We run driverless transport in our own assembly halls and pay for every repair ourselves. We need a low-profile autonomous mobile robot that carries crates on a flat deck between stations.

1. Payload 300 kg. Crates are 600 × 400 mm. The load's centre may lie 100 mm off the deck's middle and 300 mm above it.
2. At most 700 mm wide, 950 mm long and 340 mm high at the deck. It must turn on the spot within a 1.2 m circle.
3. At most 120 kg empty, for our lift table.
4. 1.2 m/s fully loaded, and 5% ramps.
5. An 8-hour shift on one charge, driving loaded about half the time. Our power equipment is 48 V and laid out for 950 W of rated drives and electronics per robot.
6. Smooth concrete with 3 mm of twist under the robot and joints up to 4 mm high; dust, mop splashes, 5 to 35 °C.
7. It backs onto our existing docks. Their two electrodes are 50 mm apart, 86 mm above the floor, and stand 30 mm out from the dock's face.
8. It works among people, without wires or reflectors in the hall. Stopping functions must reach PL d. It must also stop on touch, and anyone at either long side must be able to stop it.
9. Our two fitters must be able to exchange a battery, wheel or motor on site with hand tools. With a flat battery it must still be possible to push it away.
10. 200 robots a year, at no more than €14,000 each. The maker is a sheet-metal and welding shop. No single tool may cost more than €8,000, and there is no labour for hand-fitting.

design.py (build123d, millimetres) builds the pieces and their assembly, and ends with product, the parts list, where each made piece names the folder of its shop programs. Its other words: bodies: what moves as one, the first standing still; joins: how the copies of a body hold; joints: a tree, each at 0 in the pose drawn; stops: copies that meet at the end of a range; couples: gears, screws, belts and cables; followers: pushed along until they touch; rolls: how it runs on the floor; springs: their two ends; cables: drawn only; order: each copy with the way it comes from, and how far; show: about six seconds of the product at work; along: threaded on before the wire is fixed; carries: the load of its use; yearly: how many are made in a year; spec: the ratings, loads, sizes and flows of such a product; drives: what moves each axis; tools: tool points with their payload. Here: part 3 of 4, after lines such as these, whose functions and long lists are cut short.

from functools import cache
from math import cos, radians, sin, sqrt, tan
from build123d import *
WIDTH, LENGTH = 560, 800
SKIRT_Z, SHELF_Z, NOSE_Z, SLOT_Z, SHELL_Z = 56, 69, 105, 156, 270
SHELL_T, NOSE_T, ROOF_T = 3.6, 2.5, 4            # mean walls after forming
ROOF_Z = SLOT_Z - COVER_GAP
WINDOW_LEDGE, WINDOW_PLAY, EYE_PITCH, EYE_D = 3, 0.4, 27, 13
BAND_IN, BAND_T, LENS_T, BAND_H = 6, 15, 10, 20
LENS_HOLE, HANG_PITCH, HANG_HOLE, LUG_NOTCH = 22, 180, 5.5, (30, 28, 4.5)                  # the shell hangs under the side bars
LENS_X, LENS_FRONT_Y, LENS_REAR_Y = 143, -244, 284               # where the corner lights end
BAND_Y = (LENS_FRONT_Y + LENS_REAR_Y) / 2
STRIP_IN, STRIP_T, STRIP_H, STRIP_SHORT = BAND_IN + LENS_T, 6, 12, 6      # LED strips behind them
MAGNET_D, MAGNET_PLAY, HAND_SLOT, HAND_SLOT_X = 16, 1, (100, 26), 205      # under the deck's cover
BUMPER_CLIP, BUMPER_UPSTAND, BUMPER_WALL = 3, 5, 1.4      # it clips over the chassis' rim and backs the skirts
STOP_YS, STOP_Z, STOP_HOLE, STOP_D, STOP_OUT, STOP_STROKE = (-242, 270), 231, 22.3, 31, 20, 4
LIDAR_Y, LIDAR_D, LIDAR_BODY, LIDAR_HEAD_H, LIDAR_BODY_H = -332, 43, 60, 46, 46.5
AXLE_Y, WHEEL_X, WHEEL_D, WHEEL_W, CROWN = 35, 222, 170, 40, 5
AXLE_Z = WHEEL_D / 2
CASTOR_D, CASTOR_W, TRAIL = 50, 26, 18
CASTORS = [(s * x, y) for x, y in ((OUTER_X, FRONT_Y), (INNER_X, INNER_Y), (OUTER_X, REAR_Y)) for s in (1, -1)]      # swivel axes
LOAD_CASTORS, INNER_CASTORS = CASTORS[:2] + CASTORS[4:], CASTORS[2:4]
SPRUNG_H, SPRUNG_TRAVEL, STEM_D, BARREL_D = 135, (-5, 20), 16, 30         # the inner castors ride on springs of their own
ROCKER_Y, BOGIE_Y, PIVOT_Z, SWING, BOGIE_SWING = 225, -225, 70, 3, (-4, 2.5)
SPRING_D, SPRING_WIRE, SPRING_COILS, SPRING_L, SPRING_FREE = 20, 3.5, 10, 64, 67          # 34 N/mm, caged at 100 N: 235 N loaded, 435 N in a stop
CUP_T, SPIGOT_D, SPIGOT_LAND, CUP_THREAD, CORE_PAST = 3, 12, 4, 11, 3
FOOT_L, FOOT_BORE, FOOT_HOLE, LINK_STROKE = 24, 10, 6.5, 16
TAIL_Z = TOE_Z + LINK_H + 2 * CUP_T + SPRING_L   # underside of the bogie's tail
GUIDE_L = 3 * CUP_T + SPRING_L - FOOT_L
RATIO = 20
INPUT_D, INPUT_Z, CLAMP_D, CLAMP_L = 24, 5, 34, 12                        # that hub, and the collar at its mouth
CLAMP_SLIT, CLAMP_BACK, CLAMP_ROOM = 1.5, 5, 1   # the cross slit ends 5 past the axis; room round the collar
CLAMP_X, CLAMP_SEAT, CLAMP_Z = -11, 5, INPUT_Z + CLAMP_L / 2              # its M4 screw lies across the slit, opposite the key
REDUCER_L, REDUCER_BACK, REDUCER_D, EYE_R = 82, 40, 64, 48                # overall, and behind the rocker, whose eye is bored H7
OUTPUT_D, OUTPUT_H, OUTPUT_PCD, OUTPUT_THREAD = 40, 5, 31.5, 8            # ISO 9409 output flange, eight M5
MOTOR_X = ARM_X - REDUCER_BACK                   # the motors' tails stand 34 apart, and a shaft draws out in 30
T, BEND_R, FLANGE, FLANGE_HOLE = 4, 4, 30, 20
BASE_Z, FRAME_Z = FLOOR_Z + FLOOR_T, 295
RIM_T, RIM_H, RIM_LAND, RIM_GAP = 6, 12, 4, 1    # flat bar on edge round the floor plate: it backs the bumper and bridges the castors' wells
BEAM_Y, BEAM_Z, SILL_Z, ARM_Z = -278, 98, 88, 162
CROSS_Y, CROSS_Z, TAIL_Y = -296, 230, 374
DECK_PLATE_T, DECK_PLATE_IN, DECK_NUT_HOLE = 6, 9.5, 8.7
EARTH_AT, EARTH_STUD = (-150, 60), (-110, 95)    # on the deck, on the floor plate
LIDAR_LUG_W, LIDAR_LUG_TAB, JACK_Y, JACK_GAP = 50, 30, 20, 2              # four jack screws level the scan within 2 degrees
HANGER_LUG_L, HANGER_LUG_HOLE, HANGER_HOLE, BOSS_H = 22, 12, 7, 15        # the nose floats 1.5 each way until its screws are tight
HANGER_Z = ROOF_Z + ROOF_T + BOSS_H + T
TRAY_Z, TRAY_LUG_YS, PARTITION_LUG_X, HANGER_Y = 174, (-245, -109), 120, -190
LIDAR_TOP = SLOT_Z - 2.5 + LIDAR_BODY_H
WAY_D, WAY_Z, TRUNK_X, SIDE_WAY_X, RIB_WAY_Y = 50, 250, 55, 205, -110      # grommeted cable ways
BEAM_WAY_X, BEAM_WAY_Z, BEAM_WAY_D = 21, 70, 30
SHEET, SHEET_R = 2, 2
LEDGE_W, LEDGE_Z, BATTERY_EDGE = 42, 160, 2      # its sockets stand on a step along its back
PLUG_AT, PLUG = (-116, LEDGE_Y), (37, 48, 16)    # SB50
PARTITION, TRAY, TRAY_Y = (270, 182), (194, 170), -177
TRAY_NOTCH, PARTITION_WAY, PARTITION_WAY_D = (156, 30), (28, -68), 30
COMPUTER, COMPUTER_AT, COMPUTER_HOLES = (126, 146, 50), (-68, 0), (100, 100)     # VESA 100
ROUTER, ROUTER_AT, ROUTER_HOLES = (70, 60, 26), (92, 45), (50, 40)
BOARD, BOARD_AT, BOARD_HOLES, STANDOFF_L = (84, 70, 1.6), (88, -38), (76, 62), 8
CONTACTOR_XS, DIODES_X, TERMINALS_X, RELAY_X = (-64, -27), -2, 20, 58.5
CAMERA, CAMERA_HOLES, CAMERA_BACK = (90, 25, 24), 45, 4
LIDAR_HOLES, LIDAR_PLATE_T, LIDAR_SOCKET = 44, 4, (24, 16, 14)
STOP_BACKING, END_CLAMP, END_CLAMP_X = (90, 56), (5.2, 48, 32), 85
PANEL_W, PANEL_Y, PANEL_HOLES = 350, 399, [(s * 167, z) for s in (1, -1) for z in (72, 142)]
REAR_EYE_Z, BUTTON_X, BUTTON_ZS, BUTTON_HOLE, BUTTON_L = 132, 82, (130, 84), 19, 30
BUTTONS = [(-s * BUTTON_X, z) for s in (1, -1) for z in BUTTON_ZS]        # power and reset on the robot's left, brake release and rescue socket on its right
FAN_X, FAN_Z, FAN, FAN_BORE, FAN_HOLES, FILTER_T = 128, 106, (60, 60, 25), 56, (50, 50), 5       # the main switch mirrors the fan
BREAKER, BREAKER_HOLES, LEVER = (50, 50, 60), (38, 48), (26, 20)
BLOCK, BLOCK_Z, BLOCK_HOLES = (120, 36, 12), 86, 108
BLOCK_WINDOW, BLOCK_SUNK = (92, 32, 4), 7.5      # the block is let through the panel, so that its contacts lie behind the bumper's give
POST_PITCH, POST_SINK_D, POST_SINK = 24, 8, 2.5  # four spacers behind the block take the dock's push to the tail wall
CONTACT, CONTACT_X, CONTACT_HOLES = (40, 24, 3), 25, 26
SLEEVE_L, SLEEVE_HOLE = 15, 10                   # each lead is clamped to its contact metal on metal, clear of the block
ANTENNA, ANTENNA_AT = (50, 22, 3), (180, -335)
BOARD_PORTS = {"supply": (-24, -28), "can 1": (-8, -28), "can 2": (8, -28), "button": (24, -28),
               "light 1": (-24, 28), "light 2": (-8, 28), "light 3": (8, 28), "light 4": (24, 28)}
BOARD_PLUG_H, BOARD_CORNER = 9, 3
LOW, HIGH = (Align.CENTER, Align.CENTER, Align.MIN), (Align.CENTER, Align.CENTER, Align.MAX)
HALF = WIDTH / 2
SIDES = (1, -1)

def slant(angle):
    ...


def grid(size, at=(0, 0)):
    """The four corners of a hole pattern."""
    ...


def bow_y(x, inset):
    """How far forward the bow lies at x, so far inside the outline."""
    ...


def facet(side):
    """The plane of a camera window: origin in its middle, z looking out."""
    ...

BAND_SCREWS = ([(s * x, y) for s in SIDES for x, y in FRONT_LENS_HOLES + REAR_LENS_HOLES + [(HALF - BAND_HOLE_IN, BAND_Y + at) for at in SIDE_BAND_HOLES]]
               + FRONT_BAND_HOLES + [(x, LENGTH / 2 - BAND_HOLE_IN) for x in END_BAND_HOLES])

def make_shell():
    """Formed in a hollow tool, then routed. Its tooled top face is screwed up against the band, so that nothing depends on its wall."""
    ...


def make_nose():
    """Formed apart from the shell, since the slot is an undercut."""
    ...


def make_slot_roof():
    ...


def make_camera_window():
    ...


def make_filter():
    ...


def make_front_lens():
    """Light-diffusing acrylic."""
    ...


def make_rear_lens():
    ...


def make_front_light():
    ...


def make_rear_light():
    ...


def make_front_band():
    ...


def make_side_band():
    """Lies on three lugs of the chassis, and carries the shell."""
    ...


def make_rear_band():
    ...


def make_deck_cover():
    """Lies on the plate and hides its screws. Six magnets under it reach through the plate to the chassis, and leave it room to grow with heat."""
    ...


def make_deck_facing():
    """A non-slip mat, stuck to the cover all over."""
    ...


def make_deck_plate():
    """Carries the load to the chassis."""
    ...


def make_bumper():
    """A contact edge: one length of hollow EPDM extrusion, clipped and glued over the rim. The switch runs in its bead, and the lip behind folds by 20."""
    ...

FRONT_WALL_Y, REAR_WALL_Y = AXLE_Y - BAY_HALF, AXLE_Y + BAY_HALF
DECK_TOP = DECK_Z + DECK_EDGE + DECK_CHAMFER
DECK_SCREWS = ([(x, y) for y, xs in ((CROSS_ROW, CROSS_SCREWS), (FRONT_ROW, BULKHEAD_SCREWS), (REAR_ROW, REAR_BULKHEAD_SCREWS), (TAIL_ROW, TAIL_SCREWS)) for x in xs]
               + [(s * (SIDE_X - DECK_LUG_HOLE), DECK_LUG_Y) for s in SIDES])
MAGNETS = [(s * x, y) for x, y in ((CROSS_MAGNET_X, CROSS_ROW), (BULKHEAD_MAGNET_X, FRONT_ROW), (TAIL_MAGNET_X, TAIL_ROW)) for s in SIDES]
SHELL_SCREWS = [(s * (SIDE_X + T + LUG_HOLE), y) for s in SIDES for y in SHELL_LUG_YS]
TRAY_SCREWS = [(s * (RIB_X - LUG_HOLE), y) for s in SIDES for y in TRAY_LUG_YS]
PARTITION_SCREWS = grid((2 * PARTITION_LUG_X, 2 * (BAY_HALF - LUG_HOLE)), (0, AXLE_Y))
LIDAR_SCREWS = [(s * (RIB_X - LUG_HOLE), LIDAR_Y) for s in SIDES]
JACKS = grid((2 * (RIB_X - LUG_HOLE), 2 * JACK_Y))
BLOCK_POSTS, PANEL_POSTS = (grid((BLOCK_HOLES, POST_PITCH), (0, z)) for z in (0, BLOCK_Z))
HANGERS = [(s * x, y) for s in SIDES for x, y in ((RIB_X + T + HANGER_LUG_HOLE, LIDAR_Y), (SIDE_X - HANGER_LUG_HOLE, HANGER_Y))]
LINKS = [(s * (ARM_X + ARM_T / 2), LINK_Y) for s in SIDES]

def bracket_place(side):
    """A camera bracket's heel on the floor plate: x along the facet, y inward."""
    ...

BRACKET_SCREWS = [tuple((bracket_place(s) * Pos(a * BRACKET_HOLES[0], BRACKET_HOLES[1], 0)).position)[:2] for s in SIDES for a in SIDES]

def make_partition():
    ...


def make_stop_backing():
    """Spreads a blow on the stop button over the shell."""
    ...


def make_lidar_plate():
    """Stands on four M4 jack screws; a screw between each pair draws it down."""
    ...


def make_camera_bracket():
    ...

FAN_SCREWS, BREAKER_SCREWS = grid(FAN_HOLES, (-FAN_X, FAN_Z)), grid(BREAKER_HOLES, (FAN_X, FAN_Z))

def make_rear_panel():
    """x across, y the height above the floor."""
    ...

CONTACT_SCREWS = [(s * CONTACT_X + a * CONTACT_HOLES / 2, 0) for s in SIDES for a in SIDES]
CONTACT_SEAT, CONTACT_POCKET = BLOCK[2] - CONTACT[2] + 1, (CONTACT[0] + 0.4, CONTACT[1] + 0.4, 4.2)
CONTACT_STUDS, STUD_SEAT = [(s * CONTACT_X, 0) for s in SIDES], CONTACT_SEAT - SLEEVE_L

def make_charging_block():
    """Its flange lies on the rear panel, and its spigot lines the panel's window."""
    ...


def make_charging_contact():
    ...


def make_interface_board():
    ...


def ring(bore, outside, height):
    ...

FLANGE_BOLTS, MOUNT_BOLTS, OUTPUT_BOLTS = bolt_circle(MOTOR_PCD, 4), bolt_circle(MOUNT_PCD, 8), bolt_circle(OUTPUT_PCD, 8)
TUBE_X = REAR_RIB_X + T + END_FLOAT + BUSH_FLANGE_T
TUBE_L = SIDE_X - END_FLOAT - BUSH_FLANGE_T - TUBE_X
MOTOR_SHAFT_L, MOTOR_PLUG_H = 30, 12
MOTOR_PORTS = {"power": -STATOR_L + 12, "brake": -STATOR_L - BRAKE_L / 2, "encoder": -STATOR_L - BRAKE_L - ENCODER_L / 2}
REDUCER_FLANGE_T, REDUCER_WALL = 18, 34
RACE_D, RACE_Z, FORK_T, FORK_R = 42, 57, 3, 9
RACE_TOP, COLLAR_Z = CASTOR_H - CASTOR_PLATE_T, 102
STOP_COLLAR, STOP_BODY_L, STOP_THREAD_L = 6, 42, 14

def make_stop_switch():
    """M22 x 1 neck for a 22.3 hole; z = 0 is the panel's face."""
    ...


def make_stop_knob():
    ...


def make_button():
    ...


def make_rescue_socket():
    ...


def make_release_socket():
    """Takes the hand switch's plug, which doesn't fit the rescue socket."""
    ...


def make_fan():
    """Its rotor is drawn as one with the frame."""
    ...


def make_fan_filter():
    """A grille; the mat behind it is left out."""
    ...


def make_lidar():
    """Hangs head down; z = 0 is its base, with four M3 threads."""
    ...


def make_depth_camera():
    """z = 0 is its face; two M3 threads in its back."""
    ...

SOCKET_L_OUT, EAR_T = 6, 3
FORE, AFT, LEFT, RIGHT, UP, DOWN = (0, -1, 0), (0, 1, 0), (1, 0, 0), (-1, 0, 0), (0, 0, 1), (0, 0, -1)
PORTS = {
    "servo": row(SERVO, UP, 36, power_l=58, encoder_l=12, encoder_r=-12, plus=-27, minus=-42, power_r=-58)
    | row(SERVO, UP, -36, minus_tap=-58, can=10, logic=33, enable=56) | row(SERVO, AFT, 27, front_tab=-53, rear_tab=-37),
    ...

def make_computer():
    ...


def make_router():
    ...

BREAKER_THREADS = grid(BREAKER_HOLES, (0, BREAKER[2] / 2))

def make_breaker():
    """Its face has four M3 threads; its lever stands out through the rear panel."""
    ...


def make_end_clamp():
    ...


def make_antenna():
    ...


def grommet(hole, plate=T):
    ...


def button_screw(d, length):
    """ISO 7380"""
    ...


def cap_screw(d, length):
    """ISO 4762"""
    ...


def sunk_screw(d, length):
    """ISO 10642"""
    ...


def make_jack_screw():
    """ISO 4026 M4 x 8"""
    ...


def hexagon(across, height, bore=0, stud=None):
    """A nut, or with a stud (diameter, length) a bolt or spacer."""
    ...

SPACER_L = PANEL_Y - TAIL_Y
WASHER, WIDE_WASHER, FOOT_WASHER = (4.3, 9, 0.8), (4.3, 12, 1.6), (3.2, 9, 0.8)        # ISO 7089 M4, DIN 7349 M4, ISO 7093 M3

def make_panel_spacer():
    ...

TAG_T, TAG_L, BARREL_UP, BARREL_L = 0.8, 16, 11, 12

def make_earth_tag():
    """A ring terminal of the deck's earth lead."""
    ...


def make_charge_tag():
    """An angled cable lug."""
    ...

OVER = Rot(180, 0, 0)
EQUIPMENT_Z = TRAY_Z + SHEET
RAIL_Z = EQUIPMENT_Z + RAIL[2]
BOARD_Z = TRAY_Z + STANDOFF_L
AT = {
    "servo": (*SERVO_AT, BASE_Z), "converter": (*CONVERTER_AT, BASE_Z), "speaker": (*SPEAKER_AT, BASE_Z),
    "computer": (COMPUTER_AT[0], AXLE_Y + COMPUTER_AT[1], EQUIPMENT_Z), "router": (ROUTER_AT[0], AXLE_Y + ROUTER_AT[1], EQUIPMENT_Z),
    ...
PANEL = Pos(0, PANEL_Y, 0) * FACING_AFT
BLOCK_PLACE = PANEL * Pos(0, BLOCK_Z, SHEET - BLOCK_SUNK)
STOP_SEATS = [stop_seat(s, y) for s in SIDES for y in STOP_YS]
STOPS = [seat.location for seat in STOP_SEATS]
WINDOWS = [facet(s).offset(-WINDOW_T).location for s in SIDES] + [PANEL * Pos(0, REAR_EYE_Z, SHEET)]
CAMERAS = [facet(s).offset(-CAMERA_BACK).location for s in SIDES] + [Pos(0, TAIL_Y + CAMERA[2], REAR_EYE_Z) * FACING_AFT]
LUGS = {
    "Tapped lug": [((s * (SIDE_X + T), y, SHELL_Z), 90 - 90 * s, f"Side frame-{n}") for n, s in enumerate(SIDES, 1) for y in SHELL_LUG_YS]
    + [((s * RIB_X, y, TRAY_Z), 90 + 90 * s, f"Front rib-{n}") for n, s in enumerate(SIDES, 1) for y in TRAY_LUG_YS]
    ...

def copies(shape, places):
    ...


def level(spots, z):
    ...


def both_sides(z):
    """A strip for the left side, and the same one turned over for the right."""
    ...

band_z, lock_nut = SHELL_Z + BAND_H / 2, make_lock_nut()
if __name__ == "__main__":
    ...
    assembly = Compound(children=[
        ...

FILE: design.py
        *copies(make_end_clamp(), [Pos(s * END_CLAMP_X, TRAY_Y, RAIL_Z) for s in SIDES]),  # End clamp
        Pos(0, AXLE_Y, TRAY_Z) * make_partition(),  # Partition-1
        Pos(PARTITION_WAY[0], AXLE_Y + PARTITION_WAY[1], TRAY_Z) * grommet(PARTITION_WAY_D, SHEET),  # Partition grommet-1
        *copies(button_screw(4, 8), level(TRAY_SCREWS + PARTITION_SCREWS, EQUIPMENT_Z)),  # Tray screw
        Pos(AT["computer"]) * make_computer(),  # Computer-1
        Pos(AT["router"]) * make_router(),  # Router-1
        *copies(button_screw(4, 8), [p * OVER for p in level(grid(COMPUTER_HOLES, AT["computer"]) + grid(ROUTER_HOLES, AT["router"]), TRAY_Z)]),  # Case screw
        *copies(ring(3, 4.2, STANDOFF_L), level(grid(BOARD_HOLES, AT["board"]), TRAY_Z)),  # Standoff
        Pos(AT["board"]) * make_interface_board(),  # Interface board-1
        *copies(button_screw(3, 6), level(grid(BOARD_HOLES, AT["board"]), BOARD_Z + BOARD[2])),  # Board screw

        *copies(make_depth_camera(), CAMERAS),  # Depth camera
        *copies(make_camera_bracket(), [bracket_place(s) for s in SIDES]),  # Camera bracket
        *copies(button_screw(3, 6), [p * Pos(s * CAMERA_HOLES / 2, 0, -CAMERA[2] - SHEET) * OVER for p in CAMERAS[:2] for s in SIDES]),  # Camera screw
        *copies(cap_screw(3, 8), [CAMERAS[2] * Pos(s * CAMERA_HOLES / 2, 0, -CAMERA[2] - T) * OVER for s in SIDES]),  # Sensor screw
        *copies(button_screw(4, 8), level(BRACKET_SCREWS, BASE_Z + SHEET)),  # Bracket screw
        Pos(0, LIDAR_Y, LIDAR_TOP) * make_lidar(),  # Lidar-1
        Pos(0, LIDAR_Y, LIDAR_TOP) * make_lidar_plate(),  # Lidar plate-1
        *copies(cap_screw(3, 8), level(grid((LIDAR_HOLES, LIDAR_HOLES), (0, LIDAR_Y)), LIDAR_TOP + LIDAR_PLATE_T)),  # Sensor screw
        *copies(make_jack_screw(), [Pos(x, LIDAR_Y + y, LIDAR_TOP - JACK_GAP + 8) for x, y in JACKS]),  # Jack screw
        *copies(button_screw(4, 10), level(LIDAR_SCREWS, LIDAR_TOP + LIDAR_PLATE_T)),  # Lidar plate screw

        make_bumper(),  # Bumper-1
        make_nose(),  # Nose-1
        Pos(0, 0, ROOF_Z) * make_slot_roof(),  # Slot roof-1
        *copies(hexagon(10, BOSS_H, 4), level(HANGERS, ROOF_Z + ROOF_T)),  # Roof boss
        *copies(sunk_screw(4, 10), [p * OVER for p in level(HANGERS, ROOF_Z)]),  # Boss screw
        *copies(ring(*WIDE_WASHER), level(HANGERS, HANGER_Z)),  # Roof washer
        *copies(button_screw(4, 12), level(HANGERS, HANGER_Z + WIDE_WASHER[2])),  # Roof screw
        *copies(make_antenna(), [Pos(s * ANTENNA_AT[0], ANTENNA_AT[1], ROOF_Z + ROOF_T) for s in SIDES]),  # Antenna
        *copies(make_camera_window(), WINDOWS),  # Camera window
        *copies(make_filter(), [p * Pos(s * EYE_PITCH, 0, 0) for p in WINDOWS for s in SIDES]),  # Infrared filter
        *copies(make_filter(), WINDOWS),  # Colour filter
        make_shell(),  # Shell-1
        *copies(ring(*WASHER), level(SHELL_SCREWS, SHELL_Z + BAND_H)),  # Shell washer
        *copies(button_screw(4, 25), level(SHELL_SCREWS, SHELL_Z + BAND_H + WASHER[2])),  # Shell screw
        *copies(make_stop_switch(), STOPS),  # Stop switch
        *copies(make_stop_knob(), STOPS),  # Stop knob
        *copies(make_stop_backing(), [p * Pos(0, 0, -SHELL_T) * OVER for p in STOPS]),  # Stop backing
        *copies(hexagon(26, 5, 22), [p * Pos(0, 0, -SHELL_T - SHEET) * OVER for p in STOPS]),  # Stop nut
        *copies(make_front_lens(), both_sides(band_z)),  # Front lens
        *copies(make_rear_lens(), both_sides(band_z)),  # Rear lens
        *copies(make_front_light(), both_sides(SHELL_Z + STRIP_H / 2)),  # Front light
        *copies(make_rear_light(), both_sides(SHELL_Z + STRIP_H / 2)),  # Rear light
        Pos(0, 0, SHELL_Z) * make_front_band(),  # Front band-1
        *copies(make_side_band(), [Location((s * HALF, BAND_Y, SHELL_Z), (0, 0, -90 * s)) for s in SIDES]),  # Side band
        Pos(0, LENGTH / 2, SHELL_Z) * make_rear_band(),  # Rear band-1
        *copies(button_screw(4, 12), [p * OVER for p in level(BAND_SCREWS, SHELL_Z - SHELL_T)]),  # Band screw

        *copies(make_panel_spacer(), [PANEL * Pos(x, z, -SPACER_L) for x, z in PANEL_HOLES + PANEL_POSTS]),  # Panel spacer
        PANEL * make_rear_panel(),  # Rear panel-1
        *copies(button_screw(4, 8), [PANEL * Pos(x, z, SHEET) for x, z in PANEL_HOLES]),  # Panel screw
        BLOCK_PLACE * make_charging_block(),  # Charging block-1
        *copies(button_screw(4, 10), [BLOCK_PLACE * p for p in level(BLOCK_POSTS, BLOCK[2] - POST_SINK)]),  # Post screw
        *copies(make_charging_contact(), [BLOCK_PLACE * Pos(s * CONTACT_X, 0, CONTACT_SEAT) for s in SIDES]),  # Charging contact
        *copies(sunk_screw(4, 20), [BLOCK_PLACE * p for p in level(CONTACT_SCREWS, CONTACT_SEAT + CONTACT[2])]),  # Contact screw
        *copies(lock_nut, [BLOCK_PLACE * p * OVER for p in level(CONTACT_SCREWS, 0)]),  # Contact nut
        *copies(sunk_screw(4, 25), [BLOCK_PLACE * p for p in level(CONTACT_STUDS, CONTACT_SEAT + CONTACT[2])]),  # Stud screw
        *copies(hexagon(7, SLEEVE_L, 4), [BLOCK_PLACE * p * OVER for p in level(CONTACT_STUDS, CONTACT_SEAT)]),  # Stud sleeve
        *copies(make_charge_tag(), [BLOCK_PLACE * p for p in level(CONTACT_STUDS, STUD_SEAT - TAG_T)]),  # Charge tag
        *copies(lock_nut, [BLOCK_PLACE * p * OVER for p in level(CONTACT_STUDS, STUD_SEAT - TAG_T)]),  # Contact nut
        PANEL * Pos(*BUTTONS[0], SHEET) * make_button(),  # Power button-1
        PANEL * Pos(*BUTTONS[1], SHEET) * make_button(),  # Reset button-1
        PANEL * Pos(*BUTTONS[2], SHEET) * make_release_socket(),  # Release socket-1
        PANEL * Pos(*BUTTONS[3], SHEET) * make_rescue_socket(),  # Rescue socket-1
        *copies(hexagon(22, 3, BUTTON_HOLE), [PANEL * p * OVER for p in level(BUTTONS, 0)]),  # Button nut
        Pos(AT["breaker"]) * make_breaker(),  # Breaker-1
        *copies(button_screw(3, 6), [PANEL * p for p in level(BREAKER_SCREWS, SHEET)]),  # Breaker screw
        PANEL * Pos(-FAN_X, FAN_Z, -FAN[2]) * make_fan(),  # Fan-1
        PANEL * Pos(-FAN_X, FAN_Z, SHEET) * make_fan_filter(),  # Fan filter-1
        *copies(button_screw(4, 40), [PANEL * p for p in level(FAN_SCREWS, SHEET + FILTER_T)]),  # Fan screw
        *copies(lock_nut, [PANEL * p * OVER for p in level(FAN_SCREWS, -FAN[2])]),  # Fan nut

        Pos(0, 0, FRAME_Z) * make_deck_plate(),  # Deck plate-1
        make_deck_cover(),  # Deck cover-1
        *copies(Cylinder(MAGNET_D / 2, DECK_PLATE_T, align=LOW), level(MAGNETS, FRAME_Z)),  # Cover magnet
        *copies(sunk_screw(6, 16), level(DECK_SCREWS, FRAME_Z + DECK_PLATE_T)),  # Deck screw
        Location((*EARTH_AT, FRAME_Z - TAG_T), (0, 0, 90)) * make_earth_tag(),  # Earth tag-1
        Location((*EARTH_STUD, BASE_Z + TAG_T), (0, 0, 180)) * OVER * make_earth_tag(),  # Earth tag-2
        Pos(*EARTH_AT, FRAME_Z - TAG_T) * OVER * button_screw(4, 6),  # Earth screw-1
        Pos(*EARTH_STUD, BASE_Z + TAG_T) * button_screw(4, 6),  # Earth screw-2
        Pos(0, 0, DECK_TOP) * make_deck_facing(),  # Deck facing-1
    ])


# ================================================================ product
def some(name, first, last=None):
    """The names of copies 1 to first, or first to last."""
    return [f"{name}-{n}" for n in (range(first, last + 1) if last else range(1, first + 1))]


def made(name, material, finish, **more):
    return {name: {"folder": name.lower().replace(" ", "_"), "material": material, "finish": finish, **more}}


def bought(name, what, finish, material, grams, **more):
    return {name: {"bought": what, "finish": finish, "material": material, "grams": grams, **more}}


def thread(d, pitch, a, b, male=False):
    return {"male": male, "d": d, "pitch": pitch, "from": list(a), "to": list(b)}


def tapped(d, pitch, spots, a, b):
    return [thread(d, pitch, (x, y, a), (x, y, b)) for x, y in spots]


STEEL, FRAME_PAINT, WHITE, DARK, CYAN = "mild steel S235", "black paint", "#f4f4f4 paint", "#484848 plastic", "#7df5ff plastic"
MOTOR = ("brushless servo motor 48 V 400 W, 1.27 Nm at 3000 rpm, 60 mm frame, with 24 V brake of 1.3 Nm for emergency stops of 250 J,"
         " and a sin/cos safety encoder PL d with two outputs")
REDUCER = "planetary wheel reducer 20:1, two stages, size 64, flange output on its own sealed bearings for 2.3 kN radial, 44 Nm rated, 70 Nm peak"
CASTOR = "swivel plate castor, 50 x 26 crowned polyurethane wheel, 18 trail, double ball race, 120 kg"
SPRUNG_CASTOR = "spring-loaded swivel plate castor, 50 x 26 crowned polyurethane wheel, 18 trail, 25 travel at 8 N/mm"
STOP = "emergency stop button 22 mm, 2 NC contacts 24 V 3 A, latching"
PIECES = {}
for name in ("Floor plate", "Rim", "Side frame", "Front rib", "Rear rib", "Cheek", "Front beam", "Bulkhead", "Rear bulkhead", "Cross member", "Tail wall", *LUGS, "Strap bar",
             "Battery tray", "Battery strap", "Camera bracket", "Rocker", "Bogie", "Castor seat", "Pivot tube"):
    PIECES |= made(name, STEEL, FRAME_PAINT)
for piece in (
    made("Rear panel", STEEL, WHITE), made("Keeper", STEEL, "zinc steel"), made("Pivot pin", "hardened shaft steel", "chrome"),
    made("Link spring", "spring steel", "blackened steel"), *[made(name, "free-cutting steel 11SMnPb30", "zinc steel") for name in ("Spring seat", "Spring foot")],
    made("Wheel guard", "aluminium 5052-H32", "aluminium"), made("Side pad", "PVC", "grey plastic"),
    made("Partition", "aluminium 5052-H32", "aluminium"), made("Switchgear tray", "aluminium 5052-H32", "aluminium"),
    made("Stop backing", "aluminium 5052-H32", "aluminium"), made("Lidar plate", "aluminium 5052-H32", "aluminium"), made("Deck plate", "aluminium 6061-T6", "aluminium"),
    made("Shell", "ABS", WHITE), made("Nose", "ABS", WHITE), made("Slot roof", "ABS", WHITE),
    made("Deck cover", "ABS", DARK), made("Deck facing", "rubber EPDM", "#2e2e2e rubber"),
    made("Front band", "ABS", DARK), made("Side band", "ABS", DARK), made("Rear band", "ABS", DARK),
    made("Front lens", "acrylic", CYAN), made("Rear lens", "acrylic", CYAN), made("Camera window", "acrylic", "#1c1c1c plastic"),
    made("Wheel hub", "aluminium 6061-T6", "black anodised aluminium"), made("Tread", "TPU", "#262626 plastic"),
    made("Strap pad", "foam", "black foam"), made("Charging block", "acetal (POM)", "black plastic"), made("Charging contact", "copper", "nickel"),
    made("Interface board", "FR4", "green plastic"),
    bought("Castor plate", CASTOR, "black paint", "steel", 130), bought("Castor fork", CASTOR, "black paint", "steel", 90),
    bought("Castor wheel", CASTOR, "#181818 plastic", "polyurethane", 80),
    bought("Sprung castor plate", SPRUNG_CASTOR, "black paint", "steel", 220), bought("Sprung castor stem", SPRUNG_CASTOR, "zinc steel", "steel", 110),
    bought("Sprung castor fork", SPRUNG_CASTOR, "black paint", "steel", 90), bought("Sprung castor wheel", SPRUNG_CASTOR, "#181818 plastic", "polyurethane", 80),
    bought("Bumper", "safety contact edge ISO 13856-2, 24 V, extruded EPDM, sold cut to 2.6 m and joined, with lead and 8k2 end resistor; trips at 50 N",
           "#3c3c3c rubber", "rubber EPDM", 600),
    bought("Motor stator", MOTOR, "black paint", "steel", 950), bought("Motor rotor", MOTOR, "steel", "steel", 330),
    bought("Motor brake", MOTOR, "dark grey paint", "steel", 420), bought("Motor encoder", MOTOR, "black plastic", "PA6-GF30", 90),
    bought("Reducer housing", REDUCER, "aluminium", "steel", 1050, threads=tapped(5, 0.8, FLANGE_BOLTS, 0, REDUCER_FLANGE_T)),
    bought("Reducer input", REDUCER, "steel", "steel", 70, threads=[thread(4, 0.7, (CLAMP_X, -CLAMP_SLIT / 2, CLAMP_Z), (CLAMP_X, -INPUT_D / 2, CLAMP_Z))]),
    bought("Dust cap", "push-in dust cap for an 8 mm hole", "black rubber", "rubber NBR", 0.5),
    bought("Reducer output", REDUCER, "steel", "steel", 480, threads=tapped(5, 0.8, OUTPUT_BOLTS, REDUCER_L, REDUCER_L - OUTPUT_THREAD)),
    bought("Pivot bush", "flanged plain bearing bush ISO 3547 16 x 18 x 17, PTFE-lined, needs no grease", "bronze", "bronze", 8),
    bought("Grommet", "open grommet for a 50 mm hole in 4 mm plate", "black rubber", "rubber EPDM", 6),
    bought("Beam grommet", "open grommet for a 30 mm hole in 4 mm plate", "black rubber", "rubber EPDM", 4),
    bought("Partition grommet", "open grommet for a 30 mm hole in 2 mm sheet", "black rubber", "rubber EPDM", 3),
    bought("Battery", "LiFePO4 battery 48 V 45 Ah 40 A in a steel case with two handles, with BMS protection, fuse, thermistors, CAN and a switched charge port",
           "#2f5f9e paint", "steel", 19000),
    bought("Battery plug", "two-pole keyed battery plug SB50, 50 A", "#5566cc plastic", "PC", 45),
    bought("Servo drive", "dual servo drive 48 V, 2 x 12 A, 30 A peak, with 24 V logic supply, CAN, quick-stop input, two-channel safe torque off, braking chopper and an output for the brake request",
           "dark grey paint", "aluminium", 600),
    bought("Converter", "isolated DC converter 48 V to 24 V 6 A 150 W, with fuse", "aluminium", "aluminium", 280),
    bought("Speaker", "USB speaker 5 V 3 W, splash-proof cone", "black plastic", "ABS", 90),
    bought("Computer", "fanless industrial computer 24 V 45 W, with USB 3, Ethernet and CAN", "#50555c paint", "aluminium", 1300,
           threads=tapped(4, 0.7, grid(COMPUTER_HOLES), 0, 8)),
    bought("Router", "industrial Wi-Fi router 24 V 5 W", "aluminium", "aluminium", 150, threads=tapped(4, 0.7, grid(ROUTER_HOLES), 0, 8)),
    bought("Antenna", "adhesive Wi-Fi patch antenna", "black plastic", "ABS", 8),
    bought("Rail", "top-hat rail EN 60715 35 x 7.5 x 180", "zinc steel", "steel", 60),
    bought("Breaker", "two-pole panel-mount DC circuit breaker and main switch 32 A 80 V, lockable off", "black plastic", "PA6", 240,
           threads=[thread(3, 0.5, (x, BREAKER[1] / 2, z), (x, BREAKER[1] / 2 - 6, z)) for x, z in BREAKER_THREADS]),
    bought("Precharge resistor", "aluminium-clad resistor 22 ohm 50 W", "aluminium", "aluminium", 35),
    bought("Braking resistor", "aluminium-clad resistor 2.7 ohm 50 W, for pulses of 1000 J", "aluminium", "aluminium", 35),
    bought("Brake terminals", "diode terminal block 24 V 2 A, two inputs, two outputs, with suppressors", "grey plastic", "PA6", 30),
    bought("Fan", "axial fan 60 x 60 x 25, 24 V 3 W, 60 m3/h", "black plastic", "PBT-GF30", 65),
    bought("Fan filter", "fan grille with filter mat, 60 mm", "black plastic", "ABS", 10),
    bought("Contactor", "DC contactor 48 V 40 A, coil 24 V 2 W, with mirror contact", "#d8d8d0 plastic", "PA6", 260),
    bought("Terminal block", "fused distribution terminal block 24 V 10 A", "grey plastic", "PA6", 70),
    bought("Safety relay", "configurable two-channel safety relay PL d, 24 V 3 W, with safe speed monitoring of two sin/cos encoders, delayed outputs,"
           " an 8k2 edge input, monitored reset and feedback loop", "#f0c419 plastic", "PA6", 290),
    bought("End clamp", "snap-on end bracket for a 35 mm rail, 5.2 wide", "grey plastic", "PA6", 5),
    bought("Lidar", "safety lidar 270 degrees, PL d, 24 V 4 W, with two OSSD outputs, switched fields and Ethernet", "#101010 plastic", "PC", 350,
           threads=tapped(3, 0.5, grid((LIDAR_HOLES, LIDAR_HOLES)), 0, -8)),
    bought("Depth camera", "stereo depth camera, USB 3, 5 V 3 W", "dark grey paint", "aluminium", 75,
           threads=tapped(3, 0.5, [(s * CAMERA_HOLES / 2, 0) for s in SIDES], -CAMERA[2], 6 - CAMERA[2])),
    bought("Infrared filter", "infrared filter glass 13 x 1.5", "#3f7a4a plastic", "glass", 0.5),
    bought("Colour filter", "coated cover glass 13 x 1.5", "#55489a plastic", "glass", 0.5),
    bought("Front light", "self-adhesive side-bending LED strip 6 x 12, cyan, 24 V 2.4 W", CYAN, "PVC", 20),
    bought("Rear light", "self-adhesive side-bending LED strip 6 x 12, cyan, 24 V 2.4 W, shorter", CYAN, "PVC", 18),
    bought("Stop switch", STOP, "#c8262c plastic", "PA6", 25, threads=[thread(22, 1, (0, 0, 0), (0, 0, -STOP_THREAD_L), True)]),
    bought("Stop knob", STOP, "#e0282e plastic", "PA6", 8),
    bought("Stop nut", "panel nut M22 x 1", "black plastic", "PA6", 2, threads=[thread(22, 1, (0, 0, 0), (0, 0, 5))]),
    *[bought(name, f"{what}, 19 mm, 24 V 2 A", "stainless steel", "stainless steel", 20, threads=[thread(19, 1, (0, 0, 0), (0, 0, -12), True)])
      for name, what in (("Power button", "momentary push button switch, two poles"), ("Reset button", "momentary push button switch, one pole"),
                         ("Release socket", "keyed six-pole panel socket for a sprung three-pole hand switch"), ("Rescue socket", "keyed two-pole panel socket"))],
    bought("Stud sleeve", "hexagon spacer M4 x 15, tapped through", "nickel", "brass", 4, threads=tapped(4, 0.7, [(0, 0)], 0, SLEEVE_L)),
    bought("Charge tag", "angled crimp lug M4, 6 mm2", "zinc steel", "copper", 3),
    bought("Button nut", "panel nut M19 x 1", "nickel", "brass", 4, threads=[thread(19, 1, (0, 0, 0), (0, 0, 3))]),
    bought("Roof boss", "hexagon spacer M4 x 15, 10 across flats, tapped through", "aluminium", "aluminium", 3, threads=tapped(4, 0.7, [(0, 0)], 0, BOSS_H)),
    bought("Roof washer", "thick washer DIN 7349 for M4", "zinc steel", "steel", 1.2), bought("Foot washer", "large washer ISO 7093 for M3", "zinc steel", "steel", 0.3),
    bought("Earth tag", "crimp ring terminal M4, 2.5 mm2", "zinc steel", "copper", 1),
    bought("Panel spacer", "hexagon spacer M4 x 25, male and female", "zinc steel", "steel", 8,
           threads=[thread(4, 0.7, (0, 0, 0), (0, 0, -6), True), thread(4, 0.7, (0, 0, SPACER_L), (0, 0, SPACER_L - 10))]),
):
    PIECES |= piece

for standard, names in {
    "ISO7380 M6x12": ["Keeper screw"], "ISO4762 M8x10": ["Stop peg"], "ISO10511 M4": ["Contact nut", "Fan nut"], "ISO7380 M5x10": ["Castor screw"],
    "ISO4762 M4x16": ["Reducer screw"], "ISO4762 M4x12": ["Clamp screw"], "ISO4762 M5x16": ["Motor screw", "Hub screw"], "ISO4762 M3x8": ["Sensor screw"], "ISO4026 M4x8": ["Jack screw"],
    "ISO7380 M3x6": ["Board screw", "Camera screw", "Breaker screw", "Foot screw"], "ISO7380 M4x6": ["Earth screw"], "ISO7380 M4x10": ["Lidar plate screw", "Post screw"],
    "ISO7380 M4x8": ["Strap screw", "Unit screw", "Rail screw", "Resistor screw", "Tray screw", "Case screw", "Bracket screw", "Guard screw", "Panel screw"],
    "ISO7380 M4x12": ["Roof screw", "Band screw"], "ISO7380 M4x25": ["Shell screw", "Seat screw"], "ISO7089 M4": ["Shell washer"],
    "ISO10642 M4x10": ["Boss screw"], "ISO7380 M4x40": ["Fan screw"], "ISO10642 M4x20": ["Contact screw"], "ISO10642 M4x25": ["Stud screw"],
    "ISO10642 M6x16": ["Deck screw"], "CLINCH M6": ["Deck nut"], "CLINCH M4": ["Clinch nut"], "STANDOFF M3x8": ["Standoff"], "MAGNET 16x6": ["Cover magnet"],
}.items():
    PIECES |= {name: {"bought": standard} for name in names}

UNITS = (("left", 1, 1), ("right", 2, -1))
CASTOR_NAMES = [f"{row} {side} castor" for row in ("front", "inner", "rear") for side in ("left", "right")]


def of(name, n, each=1):
    """The copies of a piece that belong to the n-th of several like groups."""
    return some(name, each * (n - 1) + 1, each * n)


DECK_NUTS = {"Cross member-1": some("Deck nut", 4), "Bulkhead-1": some("Deck nut", 5, 8), "Rear bulkhead-1": some("Deck nut", 9, 10),
             "Tail wall-1": some("Deck nut", 11, 12), "Deck lug-1": ["Deck nut-13"], "Deck lug-2": ["Deck nut-14"]}
BODIES, JOINTS, STOPS_AT, COUPLES, DRIVES = {"chassis": ["Floor plate-1"]}, [], [], [], []
JOINS = [["Floor plate-1", c, "weld"] for c in some("Rim", 2) + some("Side frame", 2) + some("Front rib", 2) + some("Rear rib", 2) + some("Cheek", 2)
         + ["Bulkhead-1", "Rear bulkhead-1", "Front beam-1", "Tail wall-1", "Battery tray-1"]]          # MIG fillets, stitched
for n in (1, 2):
    JOINS += [[f"Side frame-{n}", c, "weld"] for c in ("Bulkhead-1", "Cross member-1")]
    JOINS += [[f"Front rib-{n}", c, "weld"] for c in ("Bulkhead-1", "Cross member-1", "Front beam-1")]
    JOINS += [[f"Rear rib-{n}", c, "weld"] for c in ("Rear bulkhead-1", "Tail wall-1", f"Strap bar-{n}")]
    JOINS += [["Front beam-1", f"Cheek-{n}", "weld"], [f"Antenna-{n}", "Slot roof-1", "glue"], [f"Camera window-{n}", "Nose-1", "glue"]]
JOINS += [[f"{name}-{n}", holder, "weld"] for name, lugs in LUGS.items() for n, (_, _, holder) in enumerate(lugs, 1)]
JOINS += [[c, wall, "press"] for wall, nuts in DECK_NUTS.items() for c in nuts] + [[c, "Switchgear tray-1", "press"] for c in some("Clinch nut", 4)]
WAY_WALLS = ["Bulkhead-1"] * 3 + some("Front rib", 2)
JOINS += [[f"Grommet-{n}", wall, "snap"] for n, wall in enumerate(WAY_WALLS, 1)]
JOINS += [[c, f"Rear rib-{n}", "glue"] for n in (1, 2) for c in of("Side pad", n, 2)]
JOINS += [["Beam grommet-1", "Front beam-1", "snap"], ["Partition grommet-1", "Partition-1", "snap"], ["Battery plug-1", "Battery-1", "press"],
          ["Strap pad-1", "Battery strap-1", "glue"], *[["Bumper-1", c, "glue"] for c in some("Rim", 2)], ["Slot roof-1", "Nose-1", "glue"],
          ["Camera window-3", "Rear panel-1", "glue"], ["Deck facing-1", "Deck cover-1", "glue"], ["Deck cover-1", "Deck plate-1", "rests"]]
for n, wall in enumerate(("Cross member-1", "Bulkhead-1", "Tail wall-1"), 1):
    JOINS += [join for c in of("Cover magnet", n, 2) for join in ([c, "Deck cover-1", "glue"], [c, wall, "magnet"])]
JOINS += [[c, "Partition-1", "press"] for c in some("Standoff", 4)] + [[c, "Slot roof-1", "glue"] for c in some("Roof boss", 4)]
SWITCHGEAR = ["Contactor-1", "Contactor-2", "Brake terminals-1", "Terminal block-1", "Safety relay-1"]
LIGHTS = some("Front light", 2) + some("Rear light", 2)
BAND = some("Front lens", 2) + some("Rear lens", 2) + some("Side band", 2) + ["Front band-1", "Rear band-1"]
JOINS += [[c, "Rail-1", "snap"] for c in SWITCHGEAR + some("End clamp", 2)] + [[c, "Shell-1", "glue"] for c in LIGHTS + some("Stop backing", 4)]
JOINS += [[c, f"Camera window-{n}", "glue"] for n in (1, 2, 3) for c in of("Infrared filter", n, 2) + of("Colour filter", n)]


def add_castor(name, on, kind, n):
    """The swivel and the wheel of a castor on that body."""
    x, y = CASTORS[CASTOR_NAMES.index(name)]
    BODIES.update({name: [f"{kind} fork-{n}"], f"{name} wheel": [f"{kind} wheel-{n}"]})
    JOINTS.extend([{"name": name, "type": "hinge", "on": on, "moves": name, "at": [x, y, RACE_Z], "axis": [0, 0, 1]},
                   {"name": f"{name} wheel", "type": "hinge", "on": name, "moves": f"{name} wheel", "at": [x, y + TRAIL, CASTOR_D / 2], "axis": [1, 0, 0]}])


# The swinging arms: body, side, plate, pivot, range, the two copies that end the swing, and the name and number of the castor that each carries
ARMS = ([(f"{side} rocker", s, f"Rocker-{n}", ROCKER_Y, (-SWING, SWING), [f"Stop peg-{n}", f"Rear rib-{n}"], f"rear {side} castor", n + 2) for side, n, s in UNITS]
        + [(f"{side} bogie", s, f"Bogie-{n}", BOGIE_Y, BOGIE_SWING, [f"Bogie-{n}", "Bulkhead-1"], f"front {side} castor", n) for side, n, s in UNITS])
for k, (arm, s, plate, pivot, swing, meet, castor, n) in enumerate(ARMS, 1):
    welded = [f"Pivot tube-{k}", f"Castor seat-{n}"]
    BODIES[arm] = [plate, f"Castor plate-{n}"] + welded + of("Pivot bush", k, 2) + of("Castor screw", n, 4)
    JOINS += [[c, plate, "weld"] for c in welded] + [[c, f"Pivot tube-{k}", "press"] for c in of("Pivot bush", k, 2)]
    JOINTS.append({"name": arm, "type": "hinge", "on": "chassis", "moves": arm, "at": [s * (TUBE_X + TUBE_L / 2), pivot, PIVOT_Z], "axis": [1, 0, 0],
                   "range": list(swing), "holds_by": "load"})            # the floor sets it; a wheel drops only into a dip
    STOPS_AT += [{"joint": arm, "at": at, "between": meet} for at in swing]
    add_castor(castor, arm, "Castor", n)
for (side, n, s), (x, y) in zip(UNITS, INNER_CASTORS):
    stem, pair = f"inner {side} stem", [f"Sprung castor stem-{n}", f"Sprung castor plate-{n}"]
    BODIES[stem] = pair[:1]
    JOINTS.append({"name": stem, "type": "slide", "on": "chassis", "moves": stem, "at": [x, y, COLLAR_Z], "axis": [0, 0, 1], "range": list(SPRUNG_TRAVEL), "holds_by": "load"})
    STOPS_AT += [{"joint": stem, "at": at, "between": pair} for at in SPRUNG_TRAVEL]
    add_castor(f"inner {side} castor", stem, "Sprung castor", n)
SPRINGS, FOLLOWERS = [], []
for (side, n, s), (x, y) in zip(UNITS, LINKS):
    link, bogie, foot = f"{side} link", f"{side} bogie", f"Spring foot-{n}"
    BODIES[bogie] += [f"{c}-{n}" for c in ("Spring seat", "Seat screw", "Foot washer", "Foot screw")]
    BODIES[link] = [foot, f"Link spring-{n}"]
    JOINTS.append({"name": link, "type": "slide", "on": bogie, "moves": link, "at": [x, y, TAIL_Z - GUIDE_L], "axis": [0, 0, 1], "range": [0, LINK_STROKE]})
    STOPS_AT += [{"joint": link, "at": at, "between": [foot, f"{c}-{n}"]} for at, c in ((0, "Foot washer"), (LINK_STROKE, "Spring seat"))]
    SPRINGS.append({"copy": f"Link spring-{n}", "from": [link, [x, y, TAIL_Z - CUP_T - SPRING_L]], "to": [bogie, [x, y, TAIL_Z - CUP_T]]})
    FOLLOWERS.append({"joint": link, "between": [foot, f"Rocker-{n}"], "toward": -1})
for side, n, s in UNITS:
    rocker, wheel, rotor = f"{side} rocker", f"{side} wheel", f"{side} rotor"
    BODIES[rocker] += [f"{c}-{n}" for c in ("Stop peg", "Reducer housing", "Dust cap", "Motor stator", "Motor brake", "Motor encoder")] + of("Reducer screw", n, 8) + of("Motor screw", n, 4)
    BODIES[wheel] = [f"{c}-{n}" for c in ("Wheel hub", "Tread", "Reducer output")] + of("Hub screw", n, 8)
    BODIES[rotor] = [f"Motor rotor-{n}", f"Reducer input-{n}", f"Clamp screw-{n}"]
    JOINS += [[f"Tread-{n}", f"Wheel hub-{n}", "overmould"], [f"Dust cap-{n}", f"Reducer housing-{n}", "press"],
              [f"Motor rotor-{n}", f"Reducer input-{n}", "clamp"]]          # keyed; the 12.9 clamp screw takes 4.5 Nm once the motor's flange is tight
    JOINTS += [{"name": wheel, "type": "hinge", "on": rocker, "moves": wheel, "at": [s * WHEEL_X, AXLE_Y, AXLE_Z], "axis": [1, 0, 0]},
               {"name": rotor, "type": "hinge", "on": rocker, "moves": rotor, "at": [s * MOTOR_X, AXLE_Y, AXLE_Z], "axis": [1, 0, 0]}]
    COUPLES.append({"follows": rotor, "drive": wheel, "ratio": RATIO, "between": [f"Reducer input-{n}", f"Reducer output-{n}"], "unit": True})
    # 1.27 Nm x 20 x 0.92; twice that at the drive's current limit; 150 rpm is 1.34 m/s
    DRIVES.append({"joint": wheel, "by": [f"Motor stator-{n}", f"Motor rotor-{n}"], "rated": 23, "peak": 46, "speed": 900, "brake": True})
for n, seat in enumerate(STOP_SEATS, 1):
    BODIES[f"stop button {n}"] = [f"Stop knob-{n}"]
    JOINTS.append({"name": f"stop button {n}", "type": "slide", "on": "chassis", "moves": f"stop button {n}", "at": list(seat.origin),
                   "axis": list(-seat.z_dir), "range": [0, STOP_STROKE], "holds_by": [f"Stop switch-{n}", f"Stop knob-{n}"]})
    STOPS_AT += [{"joint": f"stop button {n}", "at": at, "between": [f"Stop switch-{n}", f"Stop knob-{n}"]} for at in (0, STOP_STROKE)]


# ---------------------------------------------------------------- harness
def socket(unit, name):
    """The mouth of a socket, in the robot."""
    if unit == "board":
        return Vector(AT[unit]) + Vector(*BOARD_PORTS[name], BOARD[2] + BOARD_PLUG_H)
    at, way = PORTS[unit.split()[0]][name]
    return Vector(AT[unit]) + Vector(at) + Vector(way) * SOCKET_L_OUT


def lead(d, colour, *corners, sprung=None):
    """A cable through these corners, each rounded off. A coordinate that is None keeps the last corner's; a sprung cable ends on that body."""
    points = []
    for c in corners:
        points.append(Vector(*(tuple(points[-1])[k] if v is None else v for k, v in enumerate(c))))
    ways = [(b - a).normalized() for a, b in zip(points, points[1:])]
    cuts = [0] + [4 * d * slant(a.get_angle(b) / 2) for a, b in zip(ways, ways[1:])] + [0]
    fits = [min(1, ((b - a).length - 1) / max(p + q, 1e-6)) for a, b, p, q in zip(points, points[1:], cuts, cuts[1:])]
    run = [(points[0], ways[0])]
    for k in range(1, len(ways)):
        cut = cuts[k] * min(fits[k - 1], fits[k])
        run += [(points[k] - ways[k - 1] * cut, ways[k - 1]), (points[k] + ways[k] * cut, ways[k])] if cut > 0.5 else []
    run.append((points[-1], ways[-1]))
    return {"d": d, "finish": f"{colour} rubber", "through": [[sprung if sprung and k >= len(run) - 2 else "chassis", [round(v, 2) for v in p],
                                                              [round(v, 4) for v in w]] for k, (p, w) in enumerate(run)]}


def over(unit, name, z):
    """The last two corners of a lead that comes down into a socket from that height."""
    end = socket(unit, name)
    return (end.X, end.Y, z), end


def before(unit, name, far):
    """The last two corners of a lead that runs straight into a socket."""
    end = socket(unit, name)
    return end + Vector(PORTS[unit.split()[0]][name][1]) * far, end


_ = None                                         # as at the corner before
LIGHT_PORTS = {"left": ("light 3", "light 4"), "right": ("light 2", "light 1")}
WALL_1, WALL_2 = FRONT_WALL_Y - T / 2, REAR_WALL_Y + T / 2
REAR_GAP_Y, BUTTON_Y, GAP_Y = TAIL_Y - 19, PANEL_Y + SHEET - BUTTON_L, WALL_1 - 18
DROP_Y, HOLE_X, HOLE_Y = TRAY_Y - 68, PARTITION_WAY[0], AXLE_Y + PARTITION_WAY[1]
UPPER_Z, LOWER_Z = BUTTON_ZS
PLUG_TOP = [Vector(AT["battery"]) + Vector(PLUG_AT[0] + s * 8, PLUG_AT[1], LEDGE_Z + PLUG[1]) for s in SIDES]
LIDAR_PLUGS = [(x, LIDAR_Y + LIDAR_SOCKET[1] / 2, LIDAR_TOP + 9) for x in (-8, 0, 8)]
MOTOR_LEAD_Z, ENCODER_X = AXLE_Z + 37, MOTOR_X + MOTOR_PORTS["encoder"]
CABLES = [
    # 48 V
    *[lead(5, colour, top, (_, _, 278), *over("breaker", name, 278)) for colour, top, name in (("red", PLUG_TOP[0], "plus_in"), ("black", PLUG_TOP[1], "minus_in"))],
    lead(5, "red", socket("breaker", "plus_out"), (_, _, 251), (-194, _, _), (_, RIB_WAY_Y + 6, _), *before("contactor 1", "rear", 25)),
    lead(5, "black", socket("breaker", "minus_out"), (_, _, 244), (-203, _, _), (_, RIB_WAY_Y + 13, _), (-84, _, _), (_, GAP_Y, 190), (_, _, 120), *over("servo", "minus", 120)),
    lead(5, "red", *before("contactor 1", "front", 19)[::-1], *before("contactor 2", "front", 19)),
    lead(5, "red", socket("contactor 2", "rear"), (_, GAP_Y - 5, _), (_, _, 135), *over("servo", "plus", 112)),
    *[lead(3, "red", socket("resistor", tab), (_, _, 212), (_, -128, 240), (_, _, 268), *over("contactor 2", tab, 268)) for tab in ("front_tab", "rear_tab")],
    lead(5, "red", socket("contactor 1", "tap"), (_, GAP_Y - 6, _), (_, _, 162), *over("converter", "plus", 162)),
    lead(5, "black", socket("servo", "minus_tap"), (_, _, 110), *over("converter", "minus", 110)),
    *[lead(5, colour, (x, PANEL_Y + SHEET - BLOCK_SUNK + STUD_SEAT - TAG_T - BARREL_L, BLOCK_Z + BARREL_UP), (_, REAR_GAP_Y, _), (_, _, 234), *over("battery", name, 234))
      for colour, x, name in (("red", -CONTACT_X, "charge_plus"), ("black", CONTACT_X, "charge_minus"))],
    *[lead(3, "red", socket("servo", tab), (_, WALL_1 - 6, _), (_, WALL_1 + 18, 92), *over("resistor 2", tab, 92)) for tab in ("front_tab", "rear_tab")],
    # motors, with a hump of slack for the rockers' swing
    *[lead(d, colour, socket("servo", f"{name}_{side[0]}"), (_, _, 150), (_, WALL_1 + 15, _),
           (s * (MOTOR_X + MOTOR_PORTS[name]), AXLE_Y - 42, MOTOR_LEAD_Z + up), (_, AXLE_Y - 11, _), sprung=f"{side} rocker")
      for side, n, s in UNITS for name, d, colour, up in (("power", 7, "orange", 0), ("encoder", 5, "green", MOTOR_PLUG_H))],
    *[lead(4, "yellow", socket("relay", f"encoder_{side[0]}"), (_, GAP_Y - 6, _), (_, _, 131), (_, WALL_1 + 14, _), *across,
           (s * ENCODER_X, AXLE_Y - 42, MOTOR_LEAD_Z), (_, AXLE_Y - 11, _), sprung=f"{side} rocker")
      for (side, n, s), across in zip(UNITS, ([], [(-ENCODER_X, _, _)]))],
    *[lead(4, "black", socket("diodes", f"brake_{side[0]}"), (_, GAP_Y + 5 + 3 * s, _), (_, _, 139), (s * 46, _, _), (_, WALL_1 + 15, _),
           (s * (MOTOR_X + MOTOR_PORTS["brake"]), AXLE_Y - 42, MOTOR_LEAD_Z), (_, AXLE_Y - 11, _), sprung=f"{side} rocker") for side, n, s in UNITS],
    # 24 V
    lead(4, "blue", socket("converter", "output"), (_, _, 100), (13, DROP_Y, 135), *before("terminals", "feed", 32)),
    lead(4, "blue", LIDAR_PLUGS[0], (_, CROSS_Y + 20, _), *before("terminals", "lidar", 42)),
    lead(4, "blue", *before("terminals", "computer", 35)[::-1], (43, WALL_1 - 20, 241), (_, HOLE_Y + 15, _), (30, AXLE_Y - 16, _), *before("computer", "supply", 29)),
    lead(4, "blue", *before("terminals", "board", 30)[::-1], (52, WALL_1 - 20, 237), (_, WALL_1 + 10, _), *over("board", "supply", 237)),
    lead(3, "blue", socket("terminals", "router"), (_, _, WAY_Z), (_, -120, _), (48, WALL_1 - 20, _), (_, 40, _), *over("router", "supply", WAY_Z)),
    lead(4, "blue", socket("terminals", "servo"), (_, DROP_Y + 3, _), (_, _, 150), (33, -200, 115), *over("servo", "logic", 115)),
    lead(3, "blue", socket("terminals", "relay"), (_, _, 282), *over("relay", "supply", 282)),
    lead(3, "blue", (FAN_X, PANEL_Y - FAN[2], FAN_Z + FAN_BORE / 2 + 1), (_, REAR_GAP_Y + 6, _), (_, _, 232), (SIDE_WAY_X - 5, _, _), (_, WALL_2, _), (_, WALL_1 + 30, 234),
         (_, RIB_WAY_Y + 10, _), (85, _, 238), (70, _, 206), (40, _, _), *before("terminals", "fan", 41)),
    # stop circuit
    *[lead(3, "yellow", socket("relay", f"{name}_{n}"), (_, _, z), *over(f"contactor {n}", name, z)) for name in ("coil", "mirror") for n, z in ((1, 287), (2, 280))],
    lead(3, "yellow", socket("relay", "brakes"), (_, _, 280), *over("diodes", "relay", 280)),
    lead(4, "yellow", socket("relay", "enable"), (_, DROP_Y + 3, _), (_, _, 135), *over("servo", "enable", 135)),
    lead(3, "yellow", (0, RIM_T + BUMPER_CLIP - LENGTH / 2, SKIRT_Z), (_, BEAM_Y - 60, _), (BEAM_WAY_X, BEAM_Y - 22, BEAM_WAY_Z - 7), (_, DROP_Y - 10, _),
         (_, _, 90), (socket("relay", "edge").X, _, 130), *before("relay", "edge", 30)),
    lead(4, "yellow", LIDAR_PLUGS[2], (_, CROSS_Y, _), *before("relay", "scanner", 40)),
    lead(3, "yellow", *before("relay", "status", 25)[::-1], (62, WALL_1 - 20, 243), (_, WALL_1 + 15, _), (40, AXLE_Y + 11, 232), *before("computer", "status", 22)),
    # data
    lead(5, "grey", LIDAR_PLUGS[1], (_, CROSS_Y + 10, _), (20, DROP_Y, 264), (_, -125, _), (62, WALL_1 - 25, 257), (_, -15, _), (54, 35, _), *over("router", "lidar", 257)),
    lead(5, "grey", *before("router", "net", 12)[::-1], *before("computer", "net", 12)),
    lead(4, "black", (CAMERA[0] / 2, TAIL_Y + CAMERA[2] / 2, REAR_EYE_Z), (CAMERA[0] / 2 + 14, _, _), (_, _, WAY_Z), (SIDE_WAY_X - 11, _, _), (_, WALL_2 - 20, _),
         (30, AXLE_Y + 60, _), *before("computer", "camera_b", 29)),
    lead(3, "black", socket("speaker", "audio"), (_, _, 92), (HOLE_X + 14, -195, 104), (_, -70, _), (HOLE_X + 7, HOLE_Y + 4, 110), (_, _, 195), *before("computer", "audio", 28)),
    lead(4, "violet", socket("servo", "can"), (_, _, 122), (HOLE_X + 3, -140, _), (_, HOLE_Y - 6, _), (_, _, 222), (66, _, _), *over("board", "can 1", 222)),
    lead(4, "violet", socket("board", "can 2"), (_, _, 215), (50, 8, _), *before("computer", "can", 25)),
    lead(4, "violet", socket("battery", "can"), (_, _, 243), (SIDE_WAY_X - 9, _, _), (_, AXLE_Y + 44, _), (45, _, _), *before("computer", "battery", 44)),
    # buttons of the rear panel; no lead crosses the battery, which lifts straight out
    lead(3, "grey", (BUTTON_X - 4, BUTTON_Y, UPPER_Z), (_, REAR_GAP_Y, _), (_, _, 234), *over("battery", "wake", 234)),
    lead(3, "grey", (BUTTON_X + 4, BUTTON_Y, UPPER_Z), (_, REAR_GAP_Y, _), (_, _, 222), (SIDE_WAY_X - 11, _, _), (_, WALL_2 + 70, _), (_, WALL_2 + 40, 236),
         (_, WALL_2 - 30, _), (135, 40, _), (_, -10, _), *over("board", "button", 236)),
    lead(3, "yellow", (BUTTON_X, BUTTON_Y, LOWER_Z), (_, REAR_GAP_Y - 7, _), (BUTTON_X + 14, _, 115), (_, _, 240), (SIDE_WAY_X + 1, _, _), (_, RIB_WAY_Y + 3, _),
         *before("relay", "reset", 22)),
    lead(3, "yellow", (4 - BUTTON_X, BUTTON_Y, UPPER_Z + 3), (_, REAR_GAP_Y - 7, _), (_, _, 236), (-SIDE_WAY_X + 2, _, _), (_, RIB_WAY_Y - 4, _), (-115, _, 252), (-20, _, _),
         *before("relay", "release", 15)),
    lead(3, "grey", (-BUTTON_X, BUTTON_Y, LOWER_Z), (_, REAR_GAP_Y, _), (_, _, UPPER_Z - 4), (_, BUTTON_Y, _)),
    lead(3, "grey", (-4 - BUTTON_X, BUTTON_Y, UPPER_Z + 3), (_, REAR_GAP_Y + 5, _), (_, _, 229), (-SIDE_WAY_X - 4, _, _), (_, WALL_2, _), (_, WALL_1 + 30, 235), (_, RIB_WAY_Y - 9, _), (-115, _, 259), (DIODES_X, _, _),
         *over("diodes", "rescue", 259)),
    # earth, with about 250 mm of slack to raise the deck plate
    lead(3, "green", (EARTH_AT[0], EARTH_AT[1] + TAG_L, FRAME_Z - TAG_T - 2), (_, 118, _), (_, _, 200), (_, -20, 170), (_, _, 135), (-145, EARTH_STUD[1], _),
         (_, _, BASE_Z + TAG_T + 2), (EARTH_STUD[0] - TAG_L, _, _)),
]
for side, n, s in UNITS:
    plug, lane = facet(s) * Pos(-s * 38, 0, -CAMERA_BACK - CAMERA[2]), s * SIDE_WAY_X
    front, rear = (seat.origin - seat.z_dir * STOP_BODY_L for seat in STOP_SEATS[2 * n - 2:2 * n])
    high = (258, 276)[n - 1]
    CABLES += [
        lead(4, "black", plug.position, (plug * Pos(0, 0, -12)).position, (BEAM_WAY_X + 4 * s, BEAM_Y - 22, BEAM_WAY_Z), (_, BEAM_Y + 22, _),
             (HOLE_X - 4, -205, 100 + 3 * s), (_, HOLE_Y - 4 * s, _), (_, _, 190), *before("computer", f"camera_{side[0]}", 22)),
        lead(2.5, "black", (s * ANTENNA_AT[0], ANTENNA_AT[1], ROOF_Z + ROOF_T + ANTENNA[2]), (_, _, 205), (lane - 14 * s, WALL_1 - 70, 215),
             (_, WALL_1 - 20, 240), (_, AXLE_Y + 27, _), (s * 150, _, high + 6), *over("router", f"aerial_{side[0]}", high + 6)),
        lead(4, "yellow", front + Vector(0, 4, 0), (lane + 10 * s, _, _), (_, WALL_1 - 40, 243), (_, WALL_2 + 40, _), (_, rear.Y, rear.Z + 5), rear + Vector(0, 0, 5)),
        lead(4, "yellow", front - Vector(0, 4, 0), (s * 150, _, _), (_, RIB_WAY_Y, (250, 266)[n - 1]), *([(socket("relay", "chain_in").X, _, 276)] if s < 0 else []),
             *before("relay", ("chain_out", "chain_in")[n - 1], 19)),
    ]
    front_port, rear_port = LIGHT_PORTS[side]
    back, x, z = STRIP_IN + STRIP_T, s * (SIDE_WAY_X - 35), SHELL_Z + STRIP_H / 2
    CABLES += [lead(3, "white", socket("board", front_port), (_, _, high), (s * 160, _, _), (lane, 0, 258), (_, WALL_1 - 40, _), (x, DROP_Y, CROSS_Z - 8),
                    (_, CROSS_Y - 16, _), (_, CROSS_Y - 50, z), (_, bow_y(x, back), _)),
               lead(3, "white", socket("board", rear_port), (_, _, high - 6), (s * 160, _, _), (lane, 40, 258), (_, WALL_2 + 40, _),
                    (_, LENS_REAR_Y + LENS_HOLE, z), (s * (HALF - back), _, _))]
JUMPER = [seat.origin - seat.z_dir * STOP_BODY_L - Vector(0, 0, 5) for seat in STOP_SEATS[1::2]]
CABLES.append(lead(4, "yellow", JUMPER[0], (SIDE_WAY_X + 15, _, _), (_, WALL_2 + 18, 220), (-SIDE_WAY_X - 15, _, _), (_, JUMPER[1].Y, JUMPER[1].Z), JUMPER[1]))


# ---------------------------------------------------------------- order of assembly
def put(names, way=UP, travel=320):
    return {"put": [names] if isinstance(names, str) else names, "from": list(way), "travel": travel}


def bring(names, *moves):
    return {"put": [names] if isinstance(names, str) else names, "path": [list(m) for m in moves]}


def group(name, first, *steps):
    return {"group": name, "steps": [{"put": [first] if isinstance(first, str) else first}, *steps]}


def weld_lugs(name):
    return [bring(f"{name}-{n}", (10 * cos(radians(turn)), 10 * sin(radians(turn)), 0), (0, 0, 200)) for n, (_, turn, _) in enumerate(LUGS[name], 1)]


def arm_steps(k):
    """Tube and seat are welded to an arm; it is then machined and coated, and takes its bushes."""
    arm, s, plate, pivot, swing, meet, castor, n = ARMS[k - 1]
    inner, outer = of("Pivot bush", k, 2)
    return [plate, put(f"Pivot tube-{k}", (s, 0, 0), 30), put(f"Castor seat-{n}", UP, 40), put(inner, (-s, 0, 0), 30), put(outer, (s, 0, 0), 30)]


ORDER = [{"put": ["Floor plate-1"]}, put(some("Rim", 2)), put("Battery tray-1"), put("Front beam-1"), put(some("Front rib", 2) + some("Rear rib", 2) + some("Cheek", 2)),
         put(["Bulkhead-1", "Rear bulkhead-1", "Tail wall-1"]), put(some("Side frame", 2)), put("Cross member-1"), put(some("Strap bar", 2)),
         *[step for name in LUGS for step in weld_lugs(name)],
         *[bring(nuts, (0, 0, -10), (0, away, 0), (0, 0, 100)) for nuts, away in zip(DECK_NUTS.values(), (25, -25, 25, -25, 25, 25))],
         bring(some("Grommet", 3), (0, 25, 0), (0, 0, 100)), bring(some("Grommet", 4, 5), (20, 0, 0), (0, -10, 0), (0, 0, 100)), bring("Beam grommet-1", (0, 20, 0), (0, 0, 300))]
